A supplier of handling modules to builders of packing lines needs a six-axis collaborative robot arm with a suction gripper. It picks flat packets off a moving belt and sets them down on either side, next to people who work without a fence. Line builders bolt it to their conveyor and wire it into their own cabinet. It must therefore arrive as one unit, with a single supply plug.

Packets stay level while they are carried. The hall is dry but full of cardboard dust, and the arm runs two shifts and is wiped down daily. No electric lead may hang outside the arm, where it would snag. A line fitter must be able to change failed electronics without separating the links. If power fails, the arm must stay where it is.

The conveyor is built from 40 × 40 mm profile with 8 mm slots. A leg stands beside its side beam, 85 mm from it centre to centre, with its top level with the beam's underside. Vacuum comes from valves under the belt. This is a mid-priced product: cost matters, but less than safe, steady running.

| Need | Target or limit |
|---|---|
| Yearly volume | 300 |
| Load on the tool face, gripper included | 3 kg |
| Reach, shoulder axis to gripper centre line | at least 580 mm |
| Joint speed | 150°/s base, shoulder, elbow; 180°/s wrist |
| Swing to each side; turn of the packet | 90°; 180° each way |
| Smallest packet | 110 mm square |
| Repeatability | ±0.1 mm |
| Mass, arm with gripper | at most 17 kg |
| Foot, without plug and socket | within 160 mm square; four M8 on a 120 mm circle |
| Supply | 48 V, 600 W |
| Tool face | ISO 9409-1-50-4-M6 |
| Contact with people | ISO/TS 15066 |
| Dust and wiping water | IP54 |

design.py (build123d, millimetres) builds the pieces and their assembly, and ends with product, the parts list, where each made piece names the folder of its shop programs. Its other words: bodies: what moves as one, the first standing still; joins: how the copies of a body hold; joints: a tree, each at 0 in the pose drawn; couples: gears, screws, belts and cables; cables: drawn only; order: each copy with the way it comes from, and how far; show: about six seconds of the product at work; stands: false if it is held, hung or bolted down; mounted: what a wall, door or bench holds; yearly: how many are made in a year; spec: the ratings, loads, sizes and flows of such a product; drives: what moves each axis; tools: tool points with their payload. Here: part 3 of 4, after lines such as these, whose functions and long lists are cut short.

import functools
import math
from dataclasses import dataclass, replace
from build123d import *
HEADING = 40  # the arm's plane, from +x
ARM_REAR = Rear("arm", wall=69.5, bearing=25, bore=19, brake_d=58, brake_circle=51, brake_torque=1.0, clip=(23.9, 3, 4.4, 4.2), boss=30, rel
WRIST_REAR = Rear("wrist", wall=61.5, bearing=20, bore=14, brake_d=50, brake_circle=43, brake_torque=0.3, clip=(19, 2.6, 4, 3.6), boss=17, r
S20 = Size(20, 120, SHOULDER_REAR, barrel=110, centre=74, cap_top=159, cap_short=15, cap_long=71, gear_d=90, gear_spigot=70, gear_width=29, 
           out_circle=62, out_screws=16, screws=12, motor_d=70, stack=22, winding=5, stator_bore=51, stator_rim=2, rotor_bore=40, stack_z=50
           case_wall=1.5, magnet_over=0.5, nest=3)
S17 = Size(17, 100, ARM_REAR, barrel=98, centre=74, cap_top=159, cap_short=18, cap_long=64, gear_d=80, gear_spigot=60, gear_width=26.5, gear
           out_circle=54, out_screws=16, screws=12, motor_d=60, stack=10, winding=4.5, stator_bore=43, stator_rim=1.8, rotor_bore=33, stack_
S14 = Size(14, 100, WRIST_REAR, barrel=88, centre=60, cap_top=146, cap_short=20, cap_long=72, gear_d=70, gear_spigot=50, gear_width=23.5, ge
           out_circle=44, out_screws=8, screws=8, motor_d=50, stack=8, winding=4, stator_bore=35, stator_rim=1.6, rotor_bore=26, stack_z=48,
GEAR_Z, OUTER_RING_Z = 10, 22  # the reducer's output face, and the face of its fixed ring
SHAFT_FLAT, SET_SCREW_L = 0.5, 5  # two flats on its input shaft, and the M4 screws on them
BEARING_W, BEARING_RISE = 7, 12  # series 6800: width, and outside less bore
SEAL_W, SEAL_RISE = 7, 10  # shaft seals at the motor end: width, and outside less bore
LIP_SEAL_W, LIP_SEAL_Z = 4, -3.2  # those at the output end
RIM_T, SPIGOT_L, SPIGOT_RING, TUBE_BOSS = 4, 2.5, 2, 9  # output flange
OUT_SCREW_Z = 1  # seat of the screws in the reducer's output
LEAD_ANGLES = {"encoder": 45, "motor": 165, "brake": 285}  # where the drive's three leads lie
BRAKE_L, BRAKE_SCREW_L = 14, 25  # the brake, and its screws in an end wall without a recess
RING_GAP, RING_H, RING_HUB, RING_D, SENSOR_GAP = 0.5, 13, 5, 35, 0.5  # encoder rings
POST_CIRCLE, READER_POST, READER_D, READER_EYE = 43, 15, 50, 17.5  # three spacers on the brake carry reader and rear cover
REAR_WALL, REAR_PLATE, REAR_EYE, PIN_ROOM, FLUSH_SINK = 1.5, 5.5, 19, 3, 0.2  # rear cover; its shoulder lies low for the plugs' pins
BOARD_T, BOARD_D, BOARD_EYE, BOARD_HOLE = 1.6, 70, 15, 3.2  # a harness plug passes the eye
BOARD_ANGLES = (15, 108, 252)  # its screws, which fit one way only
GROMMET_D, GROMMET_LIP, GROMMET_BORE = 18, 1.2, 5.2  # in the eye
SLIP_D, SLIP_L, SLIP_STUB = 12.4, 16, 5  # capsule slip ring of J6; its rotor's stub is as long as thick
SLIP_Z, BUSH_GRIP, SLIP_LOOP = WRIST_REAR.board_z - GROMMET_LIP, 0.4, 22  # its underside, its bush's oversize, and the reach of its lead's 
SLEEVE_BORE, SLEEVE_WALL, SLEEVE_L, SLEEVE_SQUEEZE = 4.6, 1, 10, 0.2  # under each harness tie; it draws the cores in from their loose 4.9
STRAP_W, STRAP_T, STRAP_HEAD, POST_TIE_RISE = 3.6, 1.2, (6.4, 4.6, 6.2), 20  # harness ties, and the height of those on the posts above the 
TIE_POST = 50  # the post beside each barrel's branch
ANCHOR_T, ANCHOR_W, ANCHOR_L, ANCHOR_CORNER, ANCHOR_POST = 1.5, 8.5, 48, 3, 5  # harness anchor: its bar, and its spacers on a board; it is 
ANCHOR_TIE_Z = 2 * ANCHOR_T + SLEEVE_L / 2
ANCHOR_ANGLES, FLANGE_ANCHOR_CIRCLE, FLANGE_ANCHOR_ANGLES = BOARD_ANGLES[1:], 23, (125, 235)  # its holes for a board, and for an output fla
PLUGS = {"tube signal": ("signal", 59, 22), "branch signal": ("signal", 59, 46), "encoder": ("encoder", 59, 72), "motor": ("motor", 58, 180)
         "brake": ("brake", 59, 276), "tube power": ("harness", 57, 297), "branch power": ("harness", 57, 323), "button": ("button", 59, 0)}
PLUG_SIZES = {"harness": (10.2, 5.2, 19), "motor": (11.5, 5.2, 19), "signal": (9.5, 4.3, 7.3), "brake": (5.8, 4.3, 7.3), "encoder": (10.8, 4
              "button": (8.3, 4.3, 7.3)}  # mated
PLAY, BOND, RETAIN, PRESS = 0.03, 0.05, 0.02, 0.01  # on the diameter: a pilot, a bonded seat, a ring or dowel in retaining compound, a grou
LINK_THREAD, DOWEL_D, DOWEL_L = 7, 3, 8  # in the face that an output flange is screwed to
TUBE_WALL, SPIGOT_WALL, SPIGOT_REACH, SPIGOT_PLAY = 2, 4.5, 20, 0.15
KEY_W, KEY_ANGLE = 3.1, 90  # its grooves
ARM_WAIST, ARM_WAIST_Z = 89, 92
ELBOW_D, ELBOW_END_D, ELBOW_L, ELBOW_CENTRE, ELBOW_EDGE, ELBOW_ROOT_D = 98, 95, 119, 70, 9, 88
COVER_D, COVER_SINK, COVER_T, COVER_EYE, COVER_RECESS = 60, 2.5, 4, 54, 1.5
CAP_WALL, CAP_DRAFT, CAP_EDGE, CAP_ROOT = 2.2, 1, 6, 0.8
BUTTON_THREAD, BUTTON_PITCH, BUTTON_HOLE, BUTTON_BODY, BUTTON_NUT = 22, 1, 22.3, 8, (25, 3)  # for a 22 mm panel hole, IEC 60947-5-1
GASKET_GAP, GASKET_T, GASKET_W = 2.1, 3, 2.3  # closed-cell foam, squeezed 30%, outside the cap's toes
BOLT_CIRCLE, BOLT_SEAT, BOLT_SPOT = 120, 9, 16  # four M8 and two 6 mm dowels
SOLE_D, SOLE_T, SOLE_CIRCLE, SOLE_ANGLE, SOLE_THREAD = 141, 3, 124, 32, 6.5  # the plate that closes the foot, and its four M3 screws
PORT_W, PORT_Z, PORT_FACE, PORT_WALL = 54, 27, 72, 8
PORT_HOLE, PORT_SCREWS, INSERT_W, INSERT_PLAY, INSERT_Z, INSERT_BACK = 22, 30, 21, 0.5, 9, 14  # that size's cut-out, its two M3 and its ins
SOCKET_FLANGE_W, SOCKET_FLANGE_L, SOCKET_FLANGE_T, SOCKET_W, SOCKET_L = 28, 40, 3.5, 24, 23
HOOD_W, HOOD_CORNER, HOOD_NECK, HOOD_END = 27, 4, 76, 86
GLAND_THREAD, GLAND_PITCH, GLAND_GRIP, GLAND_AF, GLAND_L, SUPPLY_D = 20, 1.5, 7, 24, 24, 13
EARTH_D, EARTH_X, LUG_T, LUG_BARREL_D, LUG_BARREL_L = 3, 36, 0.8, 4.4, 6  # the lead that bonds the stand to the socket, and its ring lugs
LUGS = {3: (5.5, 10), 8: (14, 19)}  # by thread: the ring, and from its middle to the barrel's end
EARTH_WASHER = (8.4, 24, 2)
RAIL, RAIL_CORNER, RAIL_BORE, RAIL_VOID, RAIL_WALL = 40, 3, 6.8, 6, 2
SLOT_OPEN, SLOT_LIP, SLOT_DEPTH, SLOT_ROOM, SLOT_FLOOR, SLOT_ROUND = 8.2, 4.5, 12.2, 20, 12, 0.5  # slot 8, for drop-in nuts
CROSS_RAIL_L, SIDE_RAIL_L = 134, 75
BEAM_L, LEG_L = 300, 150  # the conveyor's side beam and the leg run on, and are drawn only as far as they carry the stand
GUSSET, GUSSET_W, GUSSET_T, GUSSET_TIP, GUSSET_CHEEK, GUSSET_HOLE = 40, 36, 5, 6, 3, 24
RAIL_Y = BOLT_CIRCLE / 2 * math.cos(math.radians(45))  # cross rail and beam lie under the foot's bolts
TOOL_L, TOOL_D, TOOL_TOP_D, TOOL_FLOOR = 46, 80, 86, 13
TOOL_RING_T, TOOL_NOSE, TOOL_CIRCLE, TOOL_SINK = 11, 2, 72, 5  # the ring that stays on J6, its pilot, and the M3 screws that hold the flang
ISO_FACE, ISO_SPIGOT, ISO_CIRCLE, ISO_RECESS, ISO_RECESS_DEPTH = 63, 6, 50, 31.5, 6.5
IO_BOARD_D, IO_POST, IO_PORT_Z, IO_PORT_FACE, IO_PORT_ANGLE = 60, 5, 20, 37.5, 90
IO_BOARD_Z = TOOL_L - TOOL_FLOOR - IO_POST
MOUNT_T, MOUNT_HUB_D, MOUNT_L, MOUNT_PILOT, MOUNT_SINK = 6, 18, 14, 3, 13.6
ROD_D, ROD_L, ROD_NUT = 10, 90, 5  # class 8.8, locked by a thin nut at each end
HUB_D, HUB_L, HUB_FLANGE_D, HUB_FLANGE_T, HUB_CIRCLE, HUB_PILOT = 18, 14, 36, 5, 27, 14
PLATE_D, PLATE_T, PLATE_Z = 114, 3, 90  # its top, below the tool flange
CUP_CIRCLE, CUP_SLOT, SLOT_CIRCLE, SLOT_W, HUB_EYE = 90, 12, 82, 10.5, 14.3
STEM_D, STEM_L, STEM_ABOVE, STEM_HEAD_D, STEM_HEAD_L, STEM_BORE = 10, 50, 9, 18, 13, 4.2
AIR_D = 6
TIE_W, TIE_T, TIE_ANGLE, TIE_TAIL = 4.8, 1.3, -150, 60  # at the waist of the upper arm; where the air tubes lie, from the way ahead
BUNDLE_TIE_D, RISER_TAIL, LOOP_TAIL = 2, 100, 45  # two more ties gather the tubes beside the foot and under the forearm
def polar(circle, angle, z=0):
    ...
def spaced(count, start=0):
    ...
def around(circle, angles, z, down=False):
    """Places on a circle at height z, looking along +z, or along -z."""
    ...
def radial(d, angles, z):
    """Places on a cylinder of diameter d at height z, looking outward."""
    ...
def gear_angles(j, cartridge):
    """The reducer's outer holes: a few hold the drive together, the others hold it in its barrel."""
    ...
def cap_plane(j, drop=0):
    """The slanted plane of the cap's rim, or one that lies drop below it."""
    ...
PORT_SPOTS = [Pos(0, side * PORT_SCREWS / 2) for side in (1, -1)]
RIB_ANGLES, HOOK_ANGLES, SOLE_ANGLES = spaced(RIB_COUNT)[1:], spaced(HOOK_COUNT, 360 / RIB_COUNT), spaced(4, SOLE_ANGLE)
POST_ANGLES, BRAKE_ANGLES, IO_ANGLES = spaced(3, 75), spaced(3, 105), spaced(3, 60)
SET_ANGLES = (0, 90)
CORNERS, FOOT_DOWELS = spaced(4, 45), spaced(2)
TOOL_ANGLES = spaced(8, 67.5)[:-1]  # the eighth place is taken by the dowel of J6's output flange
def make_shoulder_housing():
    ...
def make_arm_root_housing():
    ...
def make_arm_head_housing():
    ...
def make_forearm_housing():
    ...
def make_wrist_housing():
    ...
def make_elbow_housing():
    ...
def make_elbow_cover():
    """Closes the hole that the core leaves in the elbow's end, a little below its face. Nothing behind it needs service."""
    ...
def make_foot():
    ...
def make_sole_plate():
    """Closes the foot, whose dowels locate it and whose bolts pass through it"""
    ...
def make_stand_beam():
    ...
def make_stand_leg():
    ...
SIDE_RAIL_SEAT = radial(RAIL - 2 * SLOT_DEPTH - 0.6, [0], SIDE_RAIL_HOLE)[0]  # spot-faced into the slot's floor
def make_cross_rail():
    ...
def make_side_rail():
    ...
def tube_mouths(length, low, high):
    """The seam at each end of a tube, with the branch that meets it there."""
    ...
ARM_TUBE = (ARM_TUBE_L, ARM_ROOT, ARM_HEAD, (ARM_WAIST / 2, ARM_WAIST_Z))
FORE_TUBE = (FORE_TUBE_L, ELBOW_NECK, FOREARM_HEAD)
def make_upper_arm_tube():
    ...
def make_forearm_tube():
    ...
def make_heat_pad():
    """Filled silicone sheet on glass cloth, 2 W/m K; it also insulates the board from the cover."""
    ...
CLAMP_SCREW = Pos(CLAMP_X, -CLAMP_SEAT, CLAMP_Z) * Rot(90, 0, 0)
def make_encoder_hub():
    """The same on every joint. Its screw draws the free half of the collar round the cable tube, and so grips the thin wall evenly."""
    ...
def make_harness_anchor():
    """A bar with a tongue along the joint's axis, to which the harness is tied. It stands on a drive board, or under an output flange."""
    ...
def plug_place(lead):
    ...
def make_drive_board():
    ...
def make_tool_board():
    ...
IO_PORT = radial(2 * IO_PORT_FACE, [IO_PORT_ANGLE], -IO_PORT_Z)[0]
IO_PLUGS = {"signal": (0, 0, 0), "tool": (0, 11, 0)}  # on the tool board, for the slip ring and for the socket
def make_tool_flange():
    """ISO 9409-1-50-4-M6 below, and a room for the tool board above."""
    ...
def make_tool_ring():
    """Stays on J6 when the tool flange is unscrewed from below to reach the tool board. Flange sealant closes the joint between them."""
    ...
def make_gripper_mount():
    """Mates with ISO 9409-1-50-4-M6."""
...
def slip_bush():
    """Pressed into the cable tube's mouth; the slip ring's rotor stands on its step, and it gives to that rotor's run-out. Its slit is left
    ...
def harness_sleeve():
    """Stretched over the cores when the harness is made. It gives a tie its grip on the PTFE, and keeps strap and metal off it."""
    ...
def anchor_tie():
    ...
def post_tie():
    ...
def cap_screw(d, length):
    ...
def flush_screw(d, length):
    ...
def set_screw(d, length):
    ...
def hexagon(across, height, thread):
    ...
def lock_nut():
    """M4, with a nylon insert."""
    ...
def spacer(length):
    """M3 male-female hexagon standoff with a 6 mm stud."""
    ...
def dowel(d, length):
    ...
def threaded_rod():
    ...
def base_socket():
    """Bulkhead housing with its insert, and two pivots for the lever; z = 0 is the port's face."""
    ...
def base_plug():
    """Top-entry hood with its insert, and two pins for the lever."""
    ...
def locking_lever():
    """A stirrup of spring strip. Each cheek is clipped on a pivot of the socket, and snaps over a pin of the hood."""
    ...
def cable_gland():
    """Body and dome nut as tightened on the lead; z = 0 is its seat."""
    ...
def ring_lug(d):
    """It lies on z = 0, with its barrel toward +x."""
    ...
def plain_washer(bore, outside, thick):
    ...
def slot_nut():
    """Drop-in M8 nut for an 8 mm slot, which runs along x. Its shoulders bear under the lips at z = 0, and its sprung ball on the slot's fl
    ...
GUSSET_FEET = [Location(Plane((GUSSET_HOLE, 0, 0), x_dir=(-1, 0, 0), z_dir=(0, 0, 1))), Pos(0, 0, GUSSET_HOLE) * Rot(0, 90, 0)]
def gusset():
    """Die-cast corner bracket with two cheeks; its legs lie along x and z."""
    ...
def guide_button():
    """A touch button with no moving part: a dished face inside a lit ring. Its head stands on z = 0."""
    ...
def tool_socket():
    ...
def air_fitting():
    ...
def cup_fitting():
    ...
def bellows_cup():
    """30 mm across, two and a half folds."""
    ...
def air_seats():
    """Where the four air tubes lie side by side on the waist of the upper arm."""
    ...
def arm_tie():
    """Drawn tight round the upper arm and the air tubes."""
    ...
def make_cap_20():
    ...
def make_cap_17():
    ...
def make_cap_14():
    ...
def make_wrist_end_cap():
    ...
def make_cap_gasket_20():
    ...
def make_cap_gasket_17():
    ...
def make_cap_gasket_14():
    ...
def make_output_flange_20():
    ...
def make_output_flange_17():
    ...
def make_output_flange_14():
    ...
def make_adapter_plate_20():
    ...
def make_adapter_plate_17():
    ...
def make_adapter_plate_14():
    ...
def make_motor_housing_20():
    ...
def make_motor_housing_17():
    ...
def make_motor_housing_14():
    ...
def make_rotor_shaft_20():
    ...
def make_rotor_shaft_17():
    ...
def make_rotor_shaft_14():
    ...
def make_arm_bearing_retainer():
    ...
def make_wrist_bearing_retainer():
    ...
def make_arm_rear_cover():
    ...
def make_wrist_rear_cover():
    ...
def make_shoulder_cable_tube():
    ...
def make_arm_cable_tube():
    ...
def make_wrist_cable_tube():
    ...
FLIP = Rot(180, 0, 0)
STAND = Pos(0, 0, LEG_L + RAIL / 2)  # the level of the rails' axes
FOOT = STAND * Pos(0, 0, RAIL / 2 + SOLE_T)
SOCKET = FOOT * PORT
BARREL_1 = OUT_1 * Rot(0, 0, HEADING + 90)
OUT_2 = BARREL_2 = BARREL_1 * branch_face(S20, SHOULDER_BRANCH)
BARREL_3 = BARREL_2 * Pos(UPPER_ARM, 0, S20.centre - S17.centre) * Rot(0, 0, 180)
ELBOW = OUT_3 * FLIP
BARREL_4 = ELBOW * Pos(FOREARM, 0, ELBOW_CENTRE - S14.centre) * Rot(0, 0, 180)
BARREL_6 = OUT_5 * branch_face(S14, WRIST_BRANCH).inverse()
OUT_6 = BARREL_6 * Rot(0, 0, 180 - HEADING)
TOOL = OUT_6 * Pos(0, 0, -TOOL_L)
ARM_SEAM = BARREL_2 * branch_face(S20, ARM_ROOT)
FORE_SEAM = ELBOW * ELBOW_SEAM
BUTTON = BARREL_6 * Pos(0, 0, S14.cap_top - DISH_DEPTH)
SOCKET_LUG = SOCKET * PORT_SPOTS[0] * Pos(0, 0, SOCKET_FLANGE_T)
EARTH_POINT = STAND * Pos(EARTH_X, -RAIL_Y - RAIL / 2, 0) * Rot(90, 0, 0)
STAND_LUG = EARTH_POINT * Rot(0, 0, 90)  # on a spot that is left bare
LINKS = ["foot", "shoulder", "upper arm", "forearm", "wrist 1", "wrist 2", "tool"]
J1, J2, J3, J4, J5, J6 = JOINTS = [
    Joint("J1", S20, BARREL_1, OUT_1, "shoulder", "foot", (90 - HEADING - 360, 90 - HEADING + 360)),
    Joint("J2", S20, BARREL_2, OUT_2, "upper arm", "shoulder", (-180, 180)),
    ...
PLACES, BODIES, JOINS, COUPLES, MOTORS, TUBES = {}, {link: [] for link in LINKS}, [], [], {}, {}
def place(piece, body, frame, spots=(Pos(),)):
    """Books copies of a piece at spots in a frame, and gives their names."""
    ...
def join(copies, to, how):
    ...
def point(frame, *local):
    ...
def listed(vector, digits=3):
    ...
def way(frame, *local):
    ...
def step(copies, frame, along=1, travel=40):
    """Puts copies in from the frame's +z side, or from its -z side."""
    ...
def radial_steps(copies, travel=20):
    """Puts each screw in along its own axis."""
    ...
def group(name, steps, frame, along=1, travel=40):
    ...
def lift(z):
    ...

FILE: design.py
def fit_encoder(joint):
    """Steps that put the encoder's rings, reader and bearing behind the brake, and the rear cover over them. All of it comes off again by its screws."""
    r, at, kind = joint.size.rear, joint.barrel, joint.size.rear.name.title()
    still, slow, fast = joint.holder, joint.carrier, joint.name + " rotor"
    fast_ring, slow_ring = place(f"{kind} rotor encoder ring", fast, at, lift(r.ring_z)), place("Output encoder ring", slow, at, lift(r.ring_z))
    hub = place("Encoder hub", slow, at, lift(r.ring_z))
    inner, outer = place("Bearing 15 inner ring", slow, at, lift(r.end_bearing_z)), place("Bearing 15 outer ring", still, at, lift(r.end_bearing_z))
    for held, to, how in ((slow_ring, hub, "glue"), (hub, TUBES[joint.name], "clamp"), (inner, hub, "press")):
        join(held, to, how)
    return [
        step(fast_ring, at, 1, 30),
        *radial_steps(place("Set screw M3x5", fast, at, radial(r.ring_seat - PLAY + 2 * SET_SCREW_L, [0], r.ring_z + RING_HUB / 2))),
        *group(joint.name + " encoder hub", [{"put": hub}, step(slow_ring, at, 1, 15)], at, 1, 30),
        *radial_steps(place("Screw M2x12", slow, at * Pos(0, 0, r.ring_z), [CLAMP_SCREW]), 25),
        step(place(f"Spacer {READER_POST}", still, at, around(POST_CIRCLE, POST_ANGLES, r.brake_back)), at, 1, 25),
        step(place("Encoder reader", still, at, lift(r.reader_z)), at, 1, 20),
        step(inner + outer, at, 1, 15),
        step(place(f"{kind} rear cover", still, at, lift(r.setback)), at, 1, 50),
        step(place("Flush screw M3x12", still, at, around(POST_CIRCLE, POST_ANGLES, r.pad_z - FLUSH_SINK)), at, 1, 20),
    ]


def tie_harness(piece, body, frame, support):
    """Steps that tie the harness, by one of its sleeves, to a support."""
    sleeve, tie = place("Harness sleeve", body, frame), place(piece, body, frame)
    join(support + sleeve, tie, "tie")
    return [{"put": sleeve, "in_place": "threaded"}, {"put": tie, "in_place": "tied"}]


def fit_anchor(body, frame, screw, circle, angles):
    """Steps that screw an anchor on beside the threaded harness, and tie the two together."""
    anchor = place("Harness anchor", body, frame)
    return [
        step(anchor, frame, 1, 25),
        step(place(screw, body, frame, around(circle, angles, ANCHOR_T)), frame, 1, 25),
        *tie_harness("Anchor tie", body, frame * Pos(0, 0, ANCHOR_TIE_Z), anchor),
    ]


def anchor_output(joint):
    """J1 and J3 open into a link that has no post near by, so an anchor on the output flange holds the harness there."""
    return fit_anchor(joint.carrier, joint.out * Pos(0, 0, -TUBE_BOSS) * FLIP, "Screw M3x6", FLANGE_ANCHOR_CIRCLE, FLANGE_ANCHOR_ANGLES)


def fit_slip_ring(joint):
    """The slip ring goes into J6's drive on the bench, plug first. Its lead then hangs 120 out of the output flange,
    so it is plugged into the tool board with the drive held clear of the open tool flange, and is coiled in there as the two close."""
    bush = place("Slip ring bush", joint.carrier, joint.barrel, lift(joint.size.rear.tube_end))
    stub = place("Slip ring rotor", joint.carrier, joint.barrel, lift(SLIP_Z))
    join(bush, TUBES[joint.name], "press")
    join(stub, bush, "press")
    return [step(bush, joint.barrel, 1, 15), step(CAPSULE + stub, joint.barrel, 1, 15)]


def fit_drive(joint):
    """Steps that build a drive on the bench and screw it to the link on its output.
    The rear bearing is held both ways on the shaft and in the housing, and takes the wave generator's thrust in driving and in braking.
    The front one slides in the output flange, where a wave washer preloads it."""
    j, r, at, out, name = joint.size, joint.size.rear, joint.barrel, joint.out, joint.name
    still, slow, fast, n, front = joint.holder, joint.carrier, name + " rotor", j.n, GEAR_Z - BEARING_W
    flexspline, spline, generator = place(f"Flexspline {n}", still, at), place(f"Circular spline {n}", slow, out), place(f"Wave generator {n}", fast, at)
    adapter, seal = place(f"Adapter plate {n}", still, at), place(f"Shaft seal {j.gear_shaft}", still, at, lift(j.gear_back + 1.5 - SEAL_W))
    shaft, magnets = place(f"Rotor shaft {n}", fast, at), place(f"Rotor {n}", fast, at)
    grubs = place("Set screw M4x5", fast, at, radial(j.gear_shaft + 2 * (SET_SCREW_L - SHAFT_FLAT), SET_ANGLES, j.set_screw_z))
    case, stack, coils = place(f"Motor housing {n}", still, at), place(f"Stator {n}", still, at), place(f"Windings {n}", still, at)
    rear = place(f"Bearing {r.bearing} inner ring", fast, at, lift(r.bearing_z)), place(f"Bearing {r.bearing} outer ring", still, at, lift(r.bearing_z))
    clip, retainer = place(f"Circlip {r.bearing}", fast, at, lift(r.clip_z)), place(f"{r.name.title()} bearing retainer", still, at, lift(r.setback))
    fore = place(f"Bearing {j.gear_shaft} inner ring", fast, at, lift(front)), place(f"Bearing {j.gear_shaft} outer ring", slow, out, lift(front))
    flange, tube = place(f"Output flange {n}", slow, out), place("Shoulder cable tube" if r.setback else f"{r.name.title()} cable tube", slow, out)
    lip, washer = place(f"Lip seal {j.gear_shaft}", slow, out, lift(LIP_SEAL_Z)), place(f"Wave washer {j.front_seat}", slow, out, lift(j.washer_z))
    seam = place(f"Seam ring {n}", slow, out, lift(j.v_ring_z))
    stop = "Elbow" if joint is J3 else r.name.title()  # the elbow's brake is weaker, to spare its reducer
    brake, disc = place(f"{stop} brake", still, at, lift(r.back)), place(f"{stop} brake disc", fast, at, lift(r.back))
    pin = place("Dowel 3x8", slow, out, around(j.rim_circle, [j.dowel_angle], -DOWEL_L / 2))
    for inner, outer, how in ((seal, adapter, "press"), (magnets, shaft, "glue"), (stack, case, "glue"), (rear[0], shaft, "press"), (clip, shaft, "snap"), (fore[0], generator, "press"),
                              (seam, spline, "press"), (lip, flange, "press"), (tube, flange, "glue"), (pin, LANDS[name], "glue")):
        join(inner, outer, how)
    MOTORS[name], TUBES[name] = stack + magnets, tube
    COUPLES.append({"follows": fast, "drive": name, "ratio": (j.ratio + 1) * (1 if LINKS.index(slow) > LINKS.index(still) else -1), "between": generator + spline, "unit": True})
    bench = [
        {"put": flexspline + spline + generator},
        *group(name + " adapter", [{"put": adapter}, step(seal, at, -1, 15)], at),
        *group(name + " shaft", [{"put": shaft}, step(magnets, at, 1, 60)], at),
        *radial_steps(grubs),
        *group(name + " stator", [{"put": case}, step(stack + coils, at, -1)], at, 1, 70),
        step(place("Screw M3x14", still, at, around(j.gear_circle, gear_angles(j, True), j.ledge)), at, 1, 20),
        step(rear[0] + rear[1], at),  # pressed on while the wave generator's front end stands on the press table
        step(clip, at),
        step(retainer, at),
        step(fore[0] + fore[1], at, -1, 20),
        step(seam, at, -1, 30),
        *group(name + " flange", [{"put": flange}, step(tube, at, 1, 30), step(lip, at, 1, 125), step(washer, at, 1, 125)], at, -1, 125),
        step(place("Screw M3x16", slow, out, around(j.out_circle, spaced(j.out_screws), OUT_SCREW_Z, down=True)), at, -1, 30),
        step(brake + disc, at, 1, 45),
        step(place(f"Screw M3x{BRAKE_SCREW_L - j.nest}", still, at, around(r.brake_circle, BRAKE_ANGLES, r.brake_back)), at, 1, 45),
        *fit_encoder(joint),
        *(fit_slip_ring(joint) if joint is J6 else anchor_output(joint) if joint is J3 else []),
    ]
    return [
        step(pin, at, 1, 10),
        *group(name + " drive", bench, at, 1, 30),
        step(place("Screw M3x10", slow, out, around(j.rim_circle, spaced(j.screws), RIM_T)), at, 1, 60),
    ]


def fasten_drive(joint):
    """The step that screws a drive into its barrel from the cap's end."""
    j, at = joint.size, joint.barrel
    return step(place("Screw M3x20", joint.holder, at, around(j.gear_circle, gear_angles(j, False), j.ledge_back)), at, 1, 100)


def fit_board(joint):
    """Steps that fit a drive board, and over its eye the anchor at which the harness's twist ends.
    J6 passes on signals only and has a slip ring there instead, over which its board goes with the grommet already in. It alone has the button's plug."""
    r, at, body = joint.size.rear, joint.barrel, joint.holder
    top = at * Pos(0, 0, r.board_top)
    board, grommet = place("Drive board", body, at, lift(r.board_z)), place("Slip ring grommet" if joint is J6 else "Harness grommet", body, at, lift(r.board_z))
    plugs = [place(f"{kind.title()} plug", body, top, [plug_place(lead)])[0] for lead, (kind, _, _) in PLUGS.items() if lead != "button" or joint is J6]
    join(plugs, board, "solder")  # the sockets are soldered, and the plugs pull out of them
    join(grommet, board, "snap")
    pad, bench = step(place("Heat pad", body, at, lift(r.pad_z)), at), [{"put": board}, step(plugs, at, 1, 20)]
    if joint is J6:
        join(CAPSULE, grommet, "press")
        return [pad, *group("J6 board", [*bench, step(grommet, at, 1, 10)], at), step(place("Screw M3x6", body, top, around(POST_CIRCLE, BOARD_ANGLES, 0)), at, 1, 30)]
    return [
        pad,
        *group(joint.name + " board", bench, at),
        step(place("Screw M3x6", body, top, around(POST_CIRCLE, BOARD_ANGLES[:1], 0)), at, 1, 30),
        step(place(f"Spacer {ANCHOR_POST}", body, top, around(POST_CIRCLE, ANCHOR_ANGLES, 0)), at, 1, 30),
        step(grommet, at, 1, 10),
        *fit_anchor(body, top * Pos(0, 0, ANCHOR_POST), "Screw M3x5", POST_CIRCLE, ANCHOR_ANGLES),
    ]


def fit_button(lid):
    """Steps that screw the button into the last cap. Its lead is plugged in with the cap held beside the barrel."""
    button, nut = place("Guide button", J6.holder, BUTTON), place("Button nut", J6.holder, BUTTON, lift(-CAP_WALL - BUTTON_NUT[1]))
    return group("end cap", [{"put": lid}, step(button, BUTTON, 1, 15), step(nut, BUTTON, -1, 90)], BUTTON, 1, 90)


def close_barrel(joint):
    """Steps that tie the branch's harness to the post beside it, and add board and cap. The cap snaps into the barrel and touches nothing of the drive."""
    j, at, body = joint.size, joint.barrel, joint.holder
    post = place(f"Spacer {TIE_POST}", body, at * Pos(j.gear_circle / 2, 0, j.ledge_back) * Rot(0, 0, 30))
    foam, lid = place(f"Cap gasket {j.n}", body, at * cap_plane(j, GASKET_GAP).location), place("Wrist end cap" if joint is J6 else f"Cap {j.n}", body, at)
    join(foam, HOUSINGS[joint.name], "glue")
    join(lid, HOUSINGS[joint.name], "snap")
    return [
        step(post, at, 1, 100),
        *tie_harness("Post tie", body, at * Pos(j.bundle_x, 0, j.centre + POST_TIE_RISE), post),
        *fit_board(joint),
        step(foam, at, 1, 80),
        *(fit_button(lid) if joint is J6 else [step(lid, at, 1, 90)]),
    ]


def bond_link(body, seam, sizes, low, tube, high):
    """Steps that bond a tube and its two keys between two housings, before any drive goes into them."""
    keys = place("Dowel 3x8", body, seam, [mouth * Pos(polar(b.spigot, KEY_ANGLE, (SPIGOT_REACH - DOWEL_L) / 2)) for mouth, b in tube_mouths(*sizes[:3])])
    join(low + high + keys, tube, "glue")
    return [{"put": tube}, step(keys[:1], seam, -1, 20), step(low, seam, -1), step(keys[1:], seam, 1, 20), step(high, seam)]


def build_stand():
    """Steps that screw the stand together. Each rail has its slot nuts in before its ends are closed."""
    def nuts(spots):
        return place("Slot nut M8", "foot", Pos(), [spot * Pos(0, 0, -SLOT_LIP) for spot in spots])

    def brace(corners):
        return [move for corner in corners for move in (
            {"put": place("Gusset", "foot", corner), "from": way(corner, Vector(1, 0, 1).normalized()), "travel": 30},
            *radial_steps(place("Screw M8x16", "foot", corner, [spot * Pos(0, 0, GUSSET_T) for spot in GUSSET_FEET]), 30))]

    lying, top = Rot(0, 90, 0), STAND * Pos(0, 0, RAIL / 2)
    under = [STAND * Pos(0, -RAIL_Y, -RAIL / 2) * Rot(0, 0, turn) * Pos(RAIL / 2, 0, 0) * FLIP for turn in (0, 180)]
    aside = [STAND * Location(Plane((side * (CROSS_RAIL_L / 2 + RAIL), RAIL_Y - RAIL / 2, 0), x_dir=(side, 0, 0), z_dir=(0, -1, 0))) for side in (1, -1)]
    sides = [STAND * Location(Plane((side * (CROSS_RAIL_L + RAIL) / 2, RAIL_Y - RAIL / 2, 0), x_dir=(side, 0, 0), z_dir=(0, -1, 0))) for side in (1, -1)]
    bolts = [top * spot for spot in around(BOLT_CIRCLE, CORNERS, 0)]
    steps = [
        {"put": LEG},
        step(nuts([corner * GUSSET_FEET[1] for corner in under]), STAND, 1, 40),
        step(place("Cross rail", "foot", STAND * Pos(-CROSS_RAIL_L / 2, -RAIL_Y, 0) * lying), STAND),
        step(nuts([*bolts[2:], EARTH_POINT, *[corner * GUSSET_FEET[0] for corner in under]]), lying, 1, CROSS_RAIL_L),
        *brace(under),
    ]
    for frame in sides:
        seat = frame * SIDE_RAIL_SEAT
        steps += [step(place("Side rail", "foot", frame), seat), step(place("Screw M8x45", "foot", seat), seat, 1, 65)]
    return steps + [
        step(nuts([corner * GUSSET_FEET[1] for corner in aside]), sides[0], -1, 40),
        step(BEAM, sides[0], -1),
        step(nuts([*bolts[:2], *[corner * GUSSET_FEET[0] for corner in aside]]), lying, 1, BEAM_L),
        *brace(aside),
    ]


def fit_foot():
    """Steps that put socket and J1's drive on the foot, close its sole once the harness is anchored through it, and bolt it to the stand."""
    under, pins = FOOT * Pos(0, 0, -SOLE_T), place("Dowel 6x12", "foot", FOOT, around(BOLT_CIRCLE, FOOT_DOWELS, -SOLE_T - 1.5))
    join(pins, LANDS["J1"], "glue")
    bench = [
        {"put": LANDS["J1"]},
        step(BULKHEAD, SOCKET, 1, 20),
        step(place("Earth lug M3", "foot", SOCKET_LUG), SOCKET, 1, 25),
        step(place("Screw M3x10", "foot", Pos(), [SOCKET_LUG * Pos(0, 0, LUG_T), SOCKET * PORT_SPOTS[1] * Pos(0, 0, SOCKET_FLANGE_T)]), SOCKET, 1, 35),
        *fit_drive(J1),
        *anchor_output(J1),
        step(pins, FOOT, -1, 15),
        step(place("Sole plate", "foot", under), FOOT, -1, 15),
        step(place("Flush screw M3x8", "foot", under, around(SOLE_CIRCLE, SOLE_ANGLES, FLUSH_SINK, down=True)), FOOT, -1, 15),
    ]
    return [*group("foot and J1", bench, FOOT), step(place("Screw M8x22", "foot", FOOT, around(BOLT_CIRCLE, CORNERS, BOLT_SEAT)), FOOT, 1, 90)]


def plug_in():
    """Steps that bond the stand to the socket's earth, and latch the supply plug."""
    hood, lever = place("Base plug", "foot", SOCKET), place("Locking lever", "foot", SOCKET)
    join(BULKHEAD + hood, lever, "snap")
    return [
        step(place("Earth lug M8", "foot", STAND_LUG), EARTH_POINT, 1, 15),
        step(place("Large washer M8", "foot", EARTH_POINT, lift(LUG_T)), EARTH_POINT, 1, 15),
        step(place("Screw M8x14", "foot", EARTH_POINT, lift(LUG_T + EARTH_WASHER[2])), EARTH_POINT, 1, 25),
        *group("supply plug", [{"put": hood}, step(place("Cable gland", "foot", SOCKET, lift(HOOD_END)), SOCKET, 1, 15)], SOCKET, 1, 25),
        {"put": lever, "from": way(SOCKET, 0, 1, 0), "travel": 30},
    ]


def fit_tool_board():
    """Steps that fit the tool flange with its board, and screw it to the ring that takes J6's drive."""
    flange, board = place("Tool flange", "tool", OUT_6), place("Tool board", "tool", OUT_6, lift(-IO_BOARD_Z))
    plugs = [place(f"{kind.title()} plug", "tool", OUT_6 * Pos(0, 0, BOARD_T - IO_BOARD_Z), [Pos(p)])[0] for kind, p in IO_PLUGS.items()]
    join(plugs, board, "solder")  # the sockets only, as on the drive boards
    return [
        {"put": flange},
        step(place(f"Spacer {IO_POST}", "tool", OUT_6, around(POST_CIRCLE, IO_ANGLES, TOOL_FLOOR - TOOL_L)), OUT_6, 1, 45),
        *group("tool board", [{"put": board}, step(plugs, OUT_6, 1, 15)], OUT_6),
        step(place("Screw M3x5", "tool", OUT_6, around(POST_CIRCLE, IO_ANGLES, BOARD_T - IO_BOARD_Z)), OUT_6, 1, 40),
        *radial_steps(place("Tool socket", "tool", OUT_6 * IO_PORT)),
        step(LANDS["J6"], OUT_6, 1, 45),
        step(place("Screw M3x30", "tool", OUT_6, around(TOOL_CIRCLE, TOOL_ANGLES, ISO_SPIGOT + TOOL_SINK - TOOL_L, down=True)), OUT_6, -1, 45),
    ]


def fit_gripper():
    deck, under = -PLATE_Z, -PLATE_Z - PLATE_T
    stem_top, stem_end = deck + STEM_ABOVE, deck + STEM_ABOVE - STEM_L
    at_cups = lambda piece, z: place(piece, "tool", TOOL, around(CUP_CIRCLE, CORNERS, z))
    pin, mount = place("Dowel 6x12", "tool", TOOL, around(ISO_CIRCLE, [0], -6)), place("Gripper mount", "tool", TOOL)
    join(pin, mount, "glue")
    nipples, cups = at_cups("Cup fitting", stem_end), at_cups("Bellows cup", stem_end)
    plate = [
        {"put": place("Cup plate", "tool", TOOL, lift(under))},
        step(place("Plate hub", "tool", TOOL, lift(deck)), TOOL),
        step(place("Screw M4x14", "tool", TOOL, around(HUB_CIRCLE, spaced(4), deck + HUB_FLANGE_T)), TOOL),
        step(place("Lock nut M4", "tool", TOOL, around(HUB_CIRCLE, spaced(4), under, down=True)), TOOL, -1),
    ]
    for k, (stem, nut) in enumerate(zip(at_cups("Cup stem", stem_top), at_cups("Thin nut M10x1", under - 5))):
        plate += group(f"cup {k + 1}", [{"put": [stem]}, step([nut], TOOL), step([nipples[k], cups[k]], TOOL, -1)], TOOL, -1)
    plate += [step(at_cups("Thin nut M10x1", deck), TOOL), step(at_cups("Air fitting", stem_top), TOOL)]
    return [
        *group("mount", [{"put": mount}, step(pin, TOOL, 1, 15)], TOOL, -1, 20),
        step(place("Flush screw M6x12", "tool", TOOL, around(ISO_CIRCLE, CORNERS, -MOUNT_T + 0.08, down=True)), TOOL, -1, 20),
        step(place("Gripper rod", "tool", TOOL, lift(-1)), TOOL, -1, 20),
        step(place("Thin nut M10", "tool", TOOL, lift(-MOUNT_L - ROD_NUT)), TOOL, -1, 80),
        step(place("Thin nut M10", "tool", TOOL, lift(deck + HUB_L)), TOOL, -1, 25),
        *group("gripper", plate, TOOL, -1, 30),
    ]


def assemble():
    """The two long links are bonded first. The forearm and wrist are built aside from the flange inward, the rest from the foot up."""
    arm_tube, fore_tube = place("Upper arm tube", "upper arm", ARM_SEAM), place("Forearm tube", "forearm", FORE_SEAM)
    upper_arm = bond_link("upper arm", ARM_SEAM, ARM_TUBE, HOUSINGS["J2"], arm_tube, HOUSINGS["J3"])
    forearm = bond_link("forearm", FORE_SEAM, FORE_TUBE, LANDS["J3"], fore_tube, HOUSINGS["J4"])
    cover = place("Elbow cover", "forearm", ELBOW, lift(ELBOW_L - COVER_SINK - COVER_T))
    tie = place("Cable tie", "upper arm", TIE)
    join(cover, LANDS["J3"], "glue")
    join(tie, arm_tube, "tie")
    steps = [*build_stand(), *fit_foot()]
    steps += [step(HOUSINGS["J1"], BARREL_1, 1, 130), fasten_drive(J1), *close_barrel(J1)]
    steps += [*fit_drive(J2), *group("upper arm link", upper_arm, BARREL_2, 1, 130), fasten_drive(J2), *close_barrel(J2)]
    outer = fit_tool_board()
    for joint in (J6, J5):
        outer += [*fit_drive(joint), step(HOUSINGS[joint.name], joint.barrel, 1, 130), fasten_drive(joint), *close_barrel(joint)]
    outer += [*fit_drive(J4), *group("forearm link", forearm, BARREL_4, 1, 130), fasten_drive(J4)]
    outer += [*fit_drive(J3), *close_barrel(J4), step(cover, ELBOW, 1, 15)]  # J3 comes with its harness tied on, which is drawn through to J4's open barrel
    steps += [*group("forearm and wrist", outer, BARREL_3, -1, 130), fasten_drive(J3), *close_barrel(J3), *fit_gripper()]
    return steps + [*plug_in(), {"put": tie, "in_place": "tied"}]


HOUSINGS = {joint.name: place(piece, joint.holder, joint.barrel) for joint, piece in zip(JOINTS, ["Shoulder housing", "Arm root housing", "Arm head housing", "Forearm housing", "Wrist housing", "Wrist housing"])}
LANDS = {"J1": place("Foot", "foot", FOOT), "J2": HOUSINGS["J1"], "J3": place("Elbow housing", "forearm", ELBOW), "J4": HOUSINGS["J5"], "J5": HOUSINGS["J6"], "J6": place("Tool ring", "tool", OUT_6)}
LEG, BEAM = place("Stand leg", "foot", Pos(0, -RAIL_Y, 0)), place("Stand beam", "foot", STAND * Pos(-BEAM_L / 2, RAIL_Y, 0) * Rot(0, 90, 0))
BULKHEAD, CAPSULE = place("Base socket", "foot", SOCKET), place("Slip ring", J6.holder, BARREL_6, lift(SLIP_Z))
TIE = Pos(point(ARM_SEAM, 0, 0, ARM_WAIST_Z)) * Rot(0, 0, HEADING + TIE_ANGLE)
ORDER = assemble()


# ---------------------------------------------------------------- leads and tubes
def cable(d, finish, corners, radius):
    """A lead through corners (body, point), each rounded to the radius."""
    through = [[corners[0][0], listed(corners[0][1]), listed((corners[1][1] - corners[0][1]).normalized())]]
    for (_, a), (body, b), (_, c) in zip(corners, corners[1:], corners[2:]):
        come, go = (b - a).normalized(), (c - b).normalized()
        half = math.radians(come.get_angle(go)) / 2
        stations = [(b, go)]
        if half > 0.01:
            cut = radius * math.tan(half)
            stations = [(b - come * cut, come), (b + (go - come).normalized() * radius * (1 / math.cos(half) - 1), (come + go).normalized()), (b + go * cut, go)]
        through += [[body, listed(p), listed(t)] for p, t in stations if (p - Vector(through[-1][1])).length > 1.5]
    through += [[corners[-1][0], listed(corners[-1][1]), listed((corners[-1][1] - corners[-2][1]).normalized())]] * ((corners[-1][1] - Vector(through[-1][1])).length > 0.01)
    return {"d": d, "finish": finish, "through": through}


def from_plug(joint, lead, to, radius, over=0):
    """Corners of a lead that leaves its plug, arches over, and goes down at the place named; over is the height of what it ends on."""
    r, (kind, circle, angle) = joint.size.rear, PLUGS[lead]
    top = r.board_top + PLUG_SIZES[kind][2]
    arch = max(top, over) + radius
    return [(joint.holder, point(joint.barrel, p)) for p in (polar(circle, angle, top), polar(circle, angle, arch), Vector(to.X, to.Y, arch))]


def down_tube(joint, lead, side=-1):
    """Over the anchor on the board, and down through the joint, where the two leads twist round each other."""
    r, aside, across = joint.size.rear, HARNESS_SIDE[lead], (joint.barrel.inverse() * joint.out * Pos(0, side, 0)).position
    twist = math.degrees(math.atan2(-across.X, across.Y))
    corners = [(joint.holder if k < 3 else joint.carrier, point(joint.barrel * Rot(0, 0, twist * k / 5), 0, aside, r.board_z + (GEAR_Z - r.board_z) * k / 5)) for k in range(6)]
    if joint in (J1, J3):
        corners += [(joint.carrier, point(joint.out, 0, side * aside, -TUBE_BOSS - ANCHOR_TIE_Z - SLEEVE_L))]
    return from_plug(joint, "tube " + lead, Vector(0, aside), HARNESS_BEND, r.board_top + ANCHOR_POST + ANCHOR_TIE_Z + SLEEVE_L / 2 + 1) + corners


def down_branch(joint, lead):
    """Past the board's edge, down through the tie on the post, and out through the branch."""
    j, aside = joint.size, HARNESS_SIDE[lead]
    corners = [(joint.holder, point(joint.barrel, j.bundle_x, aside, j.centre + z)) for z in (POST_TIE_RISE + SLEEVE_L, aside)]
    return from_plug(joint, "branch " + lead, Vector(j.bundle_x, 7 * aside), HARNESS_BEND) + corners


def harness(lead):
    """The six runs of one lead, from the base socket to the last drive board."""
    aside = HARNESS_SIDE[lead]
    return [
        [*down_tube(J1, lead), ("foot", point(FOOT, 0, -aside, PORT_Z + aside)), ("foot", point(SOCKET, 0, aside, -INSERT_BACK))],
        down_branch(J1, lead) + down_tube(J2, lead)[::-1],
        down_branch(J2, lead) + down_branch(J3, lead)[::-1],
        [*down_tube(J3, lead, 1), ("forearm", point(ELBOW, 0, -aside, ELBOW_CENTRE + aside)), *down_branch(J4, lead)[::-1]],
        down_tube(J4, lead) + down_branch(J5, lead)[::-1],
        down_tube(J5, lead) + down_branch(J6, lead)[::-1],
    ]


def drive_leads(joint):
    """Motor, brake and encoder leads of one drive, as (circle, z) from the board's edge on. They are flat, and are drawn by their thickness.
    While the barrel goes on they lie straight in the rear cover's slots, with their plugs beyond its end."""
    j, r, rise = joint.size, joint.size.rear, BOARD_D + 5
    coil, coil_end, beside = (j.stator_bore + j.motor_d) / 2, j.stack_z + j.stack + j.winding, r.brake_d + 2.2
    for lead, d, finish, run in (
            ("motor", 1.8, "orange plastic", [(rise, r.board_z - 2), (beside, r.brake_back), (beside, r.case_end - 1), (coil, coil_end + 2), (coil, coil_end)]),
            ("brake", 1.2, "red silicone", [(rise, r.brake_back + 6), (r.brake_d - 4, r.brake_back + 6), (r.brake_d - 4, r.brake_back)]),
            ("encoder", 1, "grey plastic", [(rise, r.reader_z - 1.5), (POST_CIRCLE + 4, r.reader_z - 1.5)])):
        corners = [(joint.holder, point(joint.barrel, polar(circle, LEAD_ANGLES[lead], z))) for circle, z in run]
        yield cable(d, finish, from_plug(joint, lead, polar(rise, LEAD_ANGLES[lead]), 3.15 * d) + corners, 3.15 * d)


# A harness is made and tested on the bench with its plugs and sleeves on, and is threaded as each joint goes together.
# Its power lead is a flat pair of 1.5 mm2, its signal lead four cores of 0.14 mm2; both are loose PTFE cores, which twist with the joint, a turn each way.
# It is tied on both sides of J1 to J5, and before each plug, so that neither twist nor drag reaches a contact:
# at the anchor on the joint's board, and beyond its output at the next barrel's post or, on J1 and J3, at the anchor on the flange.
HARNESS_D, HARNESS_BEND = {"power": 2.2, "signal": 2.4}, 7.5
HARNESS_SIDE = {lead: side * (SLEEVE_BORE - HARNESS_D[lead]) / 2 for lead, side in (("power", -1), ("signal", 1))}
IO_PLUG_TOP = BOARD_T - IO_BOARD_Z + PLUG_SIZES["signal"][2]
SERVICE_LOOP = [(x * SLIP_LOOP, y * SLIP_LOOP, IO_PLUG_TOP + HARNESS_BEND) for x, y in ((0, 0), (1, 0), (1, -1), (-1, -1), (-1, 0), (0, 0))]  # above the tool board
SLIP_LEADS = [  # the slip ring's own, from each of its ends; neither twists
    [*from_plug(J6, "tube signal", Vector(), HARNESS_BEND, SLIP_Z + SLIP_L), ("wrist 2", point(BARREL_6, 0, 0, SLIP_Z + SLIP_L))],
    [("tool", point(OUT_6, p)) for p in ((0, 0, SLIP_Z - SLIP_STUB), *SERVICE_LOOP, (0, 0, IO_PLUG_TOP))],
]
PORT_LEAD = [("tool", point(OUT_6 * IO_PORT, 0, 0, -12)), ("tool", point(OUT_6, 0, IO_PLUGS["tool"][1] + PLUG_SIZES["tool"][1] / 2, -IO_PORT_Z))]
BUTTON_LOOP, BUTTON_BEND, SUPPLY_BEND = 19, 4, 48
BUTTON_PLUG = polar(*PLUGS["button"][1:], WRIST_REAR.board_top + PLUG_SIZES["button"][2])
BUTTON_LEAD = [(J6.holder, point(BUTTON, x, y, 1.2 - BUTTON_BODY)) for x, y in (  # with a service loop under the cap
    (0, -BUTTON_THREAD / 2), *[(x * BUTTON_LOOP, y * BUTTON_LOOP) for x, y in ((0, -1), (-1, -1), (-1, 1), (1, 1), (1, 0))], (BUTTON_PLUG.X, 0))] + [(J6.holder, point(BARREL_6, BUTTON_PLUG))]
SUPPLY_DROP = HOOD_END + GLAND_L + SUPPLY_BEND + 2
SUPPLY_LEAD = [("foot", point(SOCKET, 0, y, z)) for y, z in ((0, HOOD_END - GLAND_GRIP - 3), (0, SUPPLY_DROP), (-SOCKET.position.Z, SUPPLY_DROP))]
EARTH_LEAD = {"d": EARTH_D, "finish": "grey plastic", "through": [
    ["foot", listed(point(SOCKET_LUG, LUGS[3][1], 0, LUG_BARREL_D / 2)), way(SOCKET_LUG, 1, 0, 0)],
    *[["foot", listed(point(FOOT, p))] for p in ((26, -77, 36), (35, -72, 18))],
    ["foot", listed(point(STAND_LUG, LUGS[8][1], 0, LUG_BARREL_D / 2)), way(STAND_LUG, -1, 0, 0)]]}

# The air tubes come up from the cell's vacuum valves, which lie under the belt and are left out.
# They are tied to the upper arm, cross the elbow in a bundle and hang in loops.
RISER_TIE = FOOT * Pos(151, -44, 17) * Rot(0, 0, -20)
LOOP_TIE = FOOT * Pos(77, 136, 240) * Rot(30, 0, 0) * Rot(0, 0, -125)
BUNDLE_SEATS = [Vector(x, y) * (AIR_D + 0.1) / 2 for x, y in ((1, -1), (-1, -1), (1, 1), (-1, 1))]  # where the four lie in such a tie
FLOOR_Z = -FOOT.position.Z
AIR_FEED = [
    [(399, -47, FLOOR_Z), (394, -47, -134), (370, -47, -92), (295, -47, -73), (205, -47, -78), (166, -47, -58)],
    [(280, -47, FLOOR_Z), (250, -47, -170), (205, -47, -144), (175, -47, -108), (156, -47, -66)],
    [(396, -40, FLOOR_Z), (372, -40, -124), (338, -40, -95), (290, -40, -79), (208, -40, -83), (171, -41, -62)],
    [(295, -40, FLOOR_Z), (267, -40, -160), (225, -40, -131), (190, -40, -106), (161, -40, -68)],
]
AIR_RISE = [
    [(151, -52, 53), (133, -57, 81), (98, -62, 89), (44, -66, 96), (-9, -66, 112), (-50, -45, 142), (-80, -5, 192), (-110, 50, 248)],
    [(148, -48, 59), (149, -48, 115), (131, -50, 150), (95, -56, 160), (38, -62, 163), (-19, -60, 172), (-57, -30, 187), (-81, 10, 213), (-101, 48, 255)],
    [(162, -40, 51), (163, -42, 99), (141, -52, 135), (98, -62, 150), (38, -69, 157), (-19, -67, 168), (-54, -40, 187), (-72, 2, 218), (-88, 46, 258)],
    [(140, -38, 63), (138, -25, 134), (128, 0, 179), (97, 35, 198), (53, 62, 201), (8, 68, 212), (-32, 56, 230), (-59, 48, 253), (-84, 52, 281)],
]
AIR_BUNDLE = [("upper arm", -55, 120, 375), ("upper arm", -62, 120, 427), ("upper arm", -52, 120, 472), ("upper arm", -24, 118, 500), ("upper arm", 17, 108, 507),
              ("forearm", 57, 90, 494), ("forearm", 94, 66, 463), ("forearm", 124, 55, 407), ("forearm", 135, 53, 347), ("forearm", 140, 53, 285)]  # ahead, aside, height

AIR_LOOPS = [
    [(52, 152, 219), (33, 168, 238), (33, 182, 275), (55, 198, 301), (90, 217, 304), (127, 245, 278), (147, 264, 235)],
    [(62, 164, 214), (45, 188, 226), (50, 218, 253), (84, 262, 263), (125, 305, 250), (147, 327, 222)],
    [(100, 152, 220), (128, 188, 228), (158, 224, 240), (190, 252, 238), (210, 265, 218)],
    [(100, 166, 210), (138, 202, 205), (180, 245, 208), (208, 278, 231), (218, 304, 246), (214, 326, 228)],
]


def air_tube(k):
    aside, outward = (4.7, 1.6, -1.6, -4.7)[k] * 1.5, (1.5, -1.5, 1.5, -1.5)[k] * 1.6
    bundle = []
    for (body, ahead, side, z), turn in zip(AIR_BUNDLE, (180, 180, 150, 115, 80, 55, 35, 15, 5, 0)):
        bundle.append([body, listed(point(FOOT * Rot(0, 0, HEADING), Vector(ahead, side + aside, z) + polar(2 * outward, turn).rotate(Axis.X, 90)), 1)])
    port = point(TOOL, polar(CUP_CIRCLE, (225, 135, 315, 45)[k], STEM_ABOVE - PLATE_Z + 19))
    riser, loop = point(RISER_TIE, BUNDLE_SEATS[k]), point(LOOP_TIE, BUNDLE_SEATS[k])
    through = [["foot", listed(point(FOOT, p))] for p in AIR_FEED[k]] + [["foot", listed(riser), [0, 0, 1]]]
    through += [["foot" if n < 2 else "shoulder" if n < 7 else "upper arm", listed(point(FOOT, p))] for n, p in enumerate(AIR_RISE[k])]
    through += [["upper arm", listed(point(TIE, air_seats()[k])), [0, 0, 1]], *bundle, ["forearm", listed(loop), way(LOOP_TIE, 0, 0, -1)]]
    through += [["forearm" if n < 1 else "tool", listed(point(FOOT, p))] for n, p in enumerate(AIR_LOOPS[k])]
    return {"d": AIR_D, "finish": "#e8384a plastic", "through": through + [["tool", listed(port), [0, 0, -1]]]}


def bundle_tie(body, frame, tail):
    """A tie round the hanging tubes."""
    d = 2 * BUNDLE_SEATS[0].length + AIR_D + BUNDLE_TIE_D
    loop = [[body, listed(point(frame, polar(d, a, BUNDLE_TIE_D * (270 - a) / 360))), way(frame, polar(2, a + 90))] for a in spaced(8, -45)]
    return {"d": BUNDLE_TIE_D, "finish": "white plastic", "through": loop + [[body, listed(point(frame, tail, -d / 2, 0)), way(frame, 1, 0, 0)]]}


def copies(piece, solid):
    return [at * solid for at in PLACES[piece]]


if __name__ == "__main__":
    assembly = Compound(children=[
        *copies("Foot", make_foot()),  # Foot
        *copies("Drive board", make_drive_board()),  # Drive board
        *copies("Tool board", make_tool_board()),  # Tool board
        *copies("Shoulder housing", make_shoulder_housing()),  # Shoulder housing
        *copies("Arm root housing", make_arm_root_housing()),  # Arm root housing
        *copies("Arm head housing", make_arm_head_housing()),  # Arm head housing
        *copies("Elbow housing", make_elbow_housing()),  # Elbow housing
        *copies("Forearm housing", make_forearm_housing()),  # Forearm housing
        *copies("Wrist housing", make_wrist_housing()),  # Wrist housing
        *copies("Upper arm tube", make_upper_arm_tube()),  # Upper arm tube
        *copies("Forearm tube", make_forearm_tube()),  # Forearm tube
        *copies("Elbow cover", make_elbow_cover()),  # Elbow cover
        *copies("Tool flange", make_tool_flange()),  # Tool flange
        *copies("Tool ring", make_tool_ring()),  # Tool ring
        *copies("Sole plate", make_sole_plate()),  # Sole plate
        *copies("Stand beam", make_stand_beam()),  # Stand beam
        *copies("Stand leg", make_stand_leg()),  # Stand leg
        *copies("Cross rail", make_cross_rail()),  # Cross rail
        *copies("Side rail", make_side_rail()),  # Side rail
        *copies("Gripper mount", make_gripper_mount()),  # Gripper mount
        *copies("Plate hub", make_plate_hub()),  # Plate hub
        *copies("Cup plate", make_cup_plate()),  # Cup plate
        *copies("Cup stem", make_cup_stem()),  # Cup stem
        *copies("Cap 20", make_cap_20()),  # Cap 20
        *copies("Cap gasket 20", make_cap_gasket_20()),  # Cap gasket 20
        *copies("Output flange 20", make_output_flange_20()),  # Output flange 20
        *copies("Adapter plate 20", make_adapter_plate_20()),  # Adapter plate 20
        *copies("Motor housing 20", make_motor_housing_20()),  # Motor housing 20
        *copies("Rotor shaft 20", make_rotor_shaft_20()),  # Rotor shaft 20
        *copies("Cap 17", make_cap_17()),  # Cap 17
        *copies("Cap gasket 17", make_cap_gasket_17()),  # Cap gasket 17
        *copies("Output flange 17", make_output_flange_17()),  # Output flange 17
        *copies("Adapter plate 17", make_adapter_plate_17()),  # Adapter plate 17
        *copies("Motor housing 17", make_motor_housing_17()),  # Motor housing 17
        *copies("Rotor shaft 17", make_rotor_shaft_17()),  # Rotor shaft 17
        *copies("Cap 14", make_cap_14()),  # Cap 14
        *copies("Wrist end cap", make_wrist_end_cap()),  # Wrist end cap
        *copies("Cap gasket 14", make_cap_gasket_14()),  # Cap gasket 14
        *copies("Output flange 14", make_output_flange_14()),  # Output flange 14
        *copies("Adapter plate 14", make_adapter_plate_14()),  # Adapter plate 14
        *copies("Motor housing 14", make_motor_housing_14()),  # Motor housing 14
        *copies("Rotor shaft 14", make_rotor_shaft_14()),  # Rotor shaft 14
        *copies("Arm rear cover", make_arm_rear_cover()),  # Arm rear cover
        *copies("Wrist rear cover", make_wrist_rear_cover()),  # Wrist rear cover
        *copies("Arm bearing retainer", make_arm_bearing_retainer()),  # Arm bearing retainer
        *copies("Wrist bearing retainer", make_wrist_bearing_retainer()),  # Wrist bearing retainer
        *copies("Encoder hub", make_encoder_hub()),  # Encoder hub
        *copies("Harness anchor", make_harness_anchor()),  # Harness anchor
        *copies("Heat pad", make_heat_pad()),  # Heat pad
        *copies("Shoulder cable tube", make_shoulder_cable_tube()),  # Shoulder cable tube
        *copies("Arm cable tube", make_arm_cable_tube()),  # Arm cable tube
        *copies("Wrist cable tube", make_wrist_cable_tube()),  # Wrist cable tube
        *copies("Flexspline 20", gear_fixed(S20)),  # Flexspline 20
        *copies("Circular spline 20", gear_output(S20)),  # Circular spline 20
        *copies("Wave generator 20", wave_generator(S20)),  # Wave generator 20
        *copies("Stator 20", stator(S20)),  # Stator 20
        *copies("Windings 20", windings(S20)),  # Windings 20
        *copies("Rotor 20", rotor(S20)),  # Rotor 20
        *copies("Shaft seal 30", shaft_seal(30)),  # Shaft seal 30
        *copies("Lip seal 30", lip_seal(S20)),  # Lip seal 30
        *copies("Wave washer 42", wave_washer(S20)),  # Wave washer 42
        *copies("Seam ring 20", v_ring(S20)),  # Seam ring 20
        *copies("Flexspline 17", gear_fixed(S17)),  # Flexspline 17
        *copies("Circular spline 17", gear_output(S17)),  # Circular spline 17
        *copies("Wave generator 17", wave_generator(S17)),  # Wave generator 17
        *copies("Stator 17", stator(S17)),  # Stator 17
        *copies("Windings 17", windings(S17)),  # Windings 17
        *copies("Rotor 17", rotor(S17)),  # Rotor 17
        *copies("Shaft seal 25", shaft_seal(25)),  # Shaft seal 25
        *copies("Lip seal 25", lip_seal(S17)),  # Lip seal 25
        *copies("Wave washer 37", wave_washer(S17)),  # Wave washer 37
        *copies("Seam ring 17", v_ring(S17)),  # Seam ring 17
        *copies("Flexspline 14", gear_fixed(S14)),  # Flexspline 14
        *copies("Circular spline 14", gear_output(S14)),  # Circular spline 14
        *copies("Wave generator 14", wave_generator(S14)),  # Wave generator 14
        *copies("Stator 14", stator(S14)),  # Stator 14
        *copies("Windings 14", windings(S14)),  # Windings 14
        *copies("Rotor 14", rotor(S14)),  # Rotor 14
        *copies("Shaft seal 20", shaft_seal(20)),  # Shaft seal 20
        *copies("Lip seal 20", lip_seal(S14)),  # Lip seal 20
        *copies("Wave washer 32", wave_washer(S14)),  # Wave washer 32
        *copies("Seam ring 14", v_ring(S14)),  # Seam ring 14
        *copies("Arm brake", brake_body(ARM_REAR)),  # Arm brake
        *copies("Arm brake disc", brake_disc(ARM_REAR)),  # Arm brake disc
        *copies("Elbow brake", brake_body(ARM_REAR)),  # Elbow brake
        *copies("Elbow brake disc", brake_disc(ARM_REAR)),  # Elbow brake disc
        *copies("Arm rotor encoder ring", rotor_ring(ARM_REAR)),  # Arm rotor encoder ring
        *copies("Wrist brake", brake_body(WRIST_REAR)),  # Wrist brake
        *copies("Wrist brake disc", brake_disc(WRIST_REAR)),  # Wrist brake disc
        *copies("Wrist rotor encoder ring", rotor_ring(WRIST_REAR)),  # Wrist rotor encoder ring
        *copies("Output encoder ring", output_ring()),  # Output encoder ring
        *copies("Encoder reader", encoder_reader()),  # Encoder reader
        *copies("Harness grommet", grommet(GROMMET_BORE)),  # Harness grommet
        *copies("Harness sleeve", harness_sleeve()),  # Harness sleeve
        *copies("Anchor tie", anchor_tie()),  # Anchor tie
        *copies("Post tie", post_tie()),  # Post tie
        *copies("Slip ring grommet", grommet(SLIP_D)),  # Slip ring grommet
        *copies("Slip ring", slip_ring()),  # Slip ring
        *copies("Slip ring rotor", slip_rotor()),  # Slip ring rotor
        *copies("Slip ring bush", slip_bush()),  # Slip ring bush
        *copies("Bearing 15 inner ring", end_bearing(False)),  # Bearing 15 inner ring
        *copies("Bearing 15 outer ring", end_bearing(True)),  # Bearing 15 outer ring
        *copies("Bearing 20 inner ring", bearing_inner(20)),  # Bearing 20 inner ring
        *copies("Bearing 25 inner ring", bearing_inner(25)),  # Bearing 25 inner ring
        *copies("Bearing 30 inner ring", bearing_inner(30)),  # Bearing 30 inner ring
        *copies("Bearing 20 outer ring", bearing_outer(20)),  # Bearing 20 outer ring
        *copies("Bearing 25 outer ring", bearing_outer(25)),  # Bearing 25 outer ring
        *copies("Bearing 30 outer ring", bearing_outer(30)),  # Bearing 30 outer ring
        *copies("Circlip 20", circlip(WRIST_REAR)),  # Circlip 20
        *copies("Circlip 25", circlip(ARM_REAR)),  # Circlip 25
        *copies("Spacer 5", spacer(5)),  # Spacer 5
        *copies("Spacer 15", spacer(READER_POST)),  # Spacer 15
        *copies("Spacer 50", spacer(TIE_POST)),  # Spacer 50
        *copies("Screw M2x12", cap_screw(2, 12)),  # Screw M2x12
        *copies("Screw M3x5", cap_screw(3, 5)),  # Screw M3x5
        *copies("Screw M3x6", cap_screw(3, 6)),  # Screw M3x6
        *copies("Screw M3x10", cap_screw(3, 10)),  # Screw M3x10
        *copies("Screw M3x14", cap_screw(3, 14)),  # Screw M3x14
        *copies("Screw M3x16", cap_screw(3, 16)),  # Screw M3x16
        *copies("Screw M3x20", cap_screw(3, 20)),  # Screw M3x20
        *copies("Screw M3x22", cap_screw(3, 22)),  # Screw M3x22
        *copies("Screw M3x25", cap_screw(3, 25)),  # Screw M3x25
        *copies("Screw M3x30", cap_screw(3, 30)),  # Screw M3x30
        *copies("Screw M4x14", cap_screw(4, 14)),  # Screw M4x14
        *copies("Screw M8x14", cap_screw(8, 14)),  # Screw M8x14
        *copies("Screw M8x16", cap_screw(8, 16)),  # Screw M8x16
        *copies("Screw M8x22", cap_screw(8, 22)),  # Screw M8x22
        *copies("Screw M8x45", cap_screw(8, 45)),  # Screw M8x45
        *copies("Flush screw M3x8", flush_screw(3, 8)),  # Flush screw M3x8
        *copies("Flush screw M3x12", flush_screw(3, 12)),  # Flush screw M3x12
        *copies("Flush screw M6x12", flush_screw(6, 12)),  # Flush screw M6x12
        *copies("Set screw M3x5", set_screw(3, SET_SCREW_L)),  # Set screw M3x5
        *copies("Set screw M4x5", set_screw(4, SET_SCREW_L)),  # Set screw M4x5
        *copies("Dowel 3x8", dowel(3, 8)),  # Dowel 3x8
        *copies("Dowel 6x12", dowel(6, 12)),  # Dowel 6x12
        *copies("Lock nut M4", lock_nut()),  # Lock nut M4
        *copies("Thin nut M10", hexagon(16, ROD_NUT, ROD_D)),  # Thin nut M10
        *copies("Thin nut M10x1", hexagon(16, 5, 10)),  # Thin nut M10x1
        *copies("Gripper rod", threaded_rod()),  # Gripper rod
        *copies("Harness plug", board_plug("harness")),  # Harness plug
        *copies("Signal plug", board_plug("signal")),  # Signal plug
        *copies("Motor plug", board_plug("motor")),  # Motor plug
        *copies("Brake plug", board_plug("brake")),  # Brake plug
        *copies("Encoder plug", board_plug("encoder")),  # Encoder plug
        *copies("Tool plug", board_plug("tool")),  # Tool plug
        *copies("Base socket", base_socket()),  # Base socket
        *copies("Base plug", base_plug()),  # Base plug
        *copies("Locking lever", locking_lever()),  # Locking lever
        *copies("Cable gland", cable_gland()),  # Cable gland
        *copies("Earth lug M3", ring_lug(3)),  # Earth lug M3
        *copies("Earth lug M8", ring_lug(8)),  # Earth lug M8
        *copies("Large washer M8", plain_washer(*EARTH_WASHER)),  # Large washer M8
        *copies("Slot nut M8", slot_nut()),  # Slot nut M8
        *copies("Gusset", gusset()),  # Gusset
        *copies("Guide button", guide_button()),  # Guide button
        *copies("Button nut", hexagon(*BUTTON_NUT, BUTTON_THREAD)),  # Button nut
        *copies("Button plug", board_plug("button")),  # Button plug
        *copies("Tool socket", tool_socket()),  # Tool socket
        *copies("Air fitting", air_fitting()),  # Air fitting
        *copies("Cup fitting", cup_fitting()),  # Cup fitting
        *copies("Bellows cup", bellows_cup()),  # Bellows cup
        *copies("Cable tie", arm_tie()),  # Cable tie
    ])


# ---------------------------------------------------------------- product
WHITE, BLACK = "#f2f0ec paint", "#26232a paint"


def made(piece, material, finish):
    return {piece: {"folder": piece.lower().replace(" ", "_"), "material": material, "finish": finish}}


def bought(piece, name, material, finish, grams, threads=()):
    return {piece: {"bought": name, "material": material, "finish": finish, "grams": grams} | ({"threads": list(threads)} if threads else {})}


def thread(d, pitch, start, end, male=False):
    return {"male": male, "d": d, "pitch": pitch, "from": listed(start), "to": listed(end)}


def m3_circle(circle, angles, z0, z1):
    return [thread(3, 0.5, polar(circle, a, z0), polar(circle, a, z1)) for a in angles]
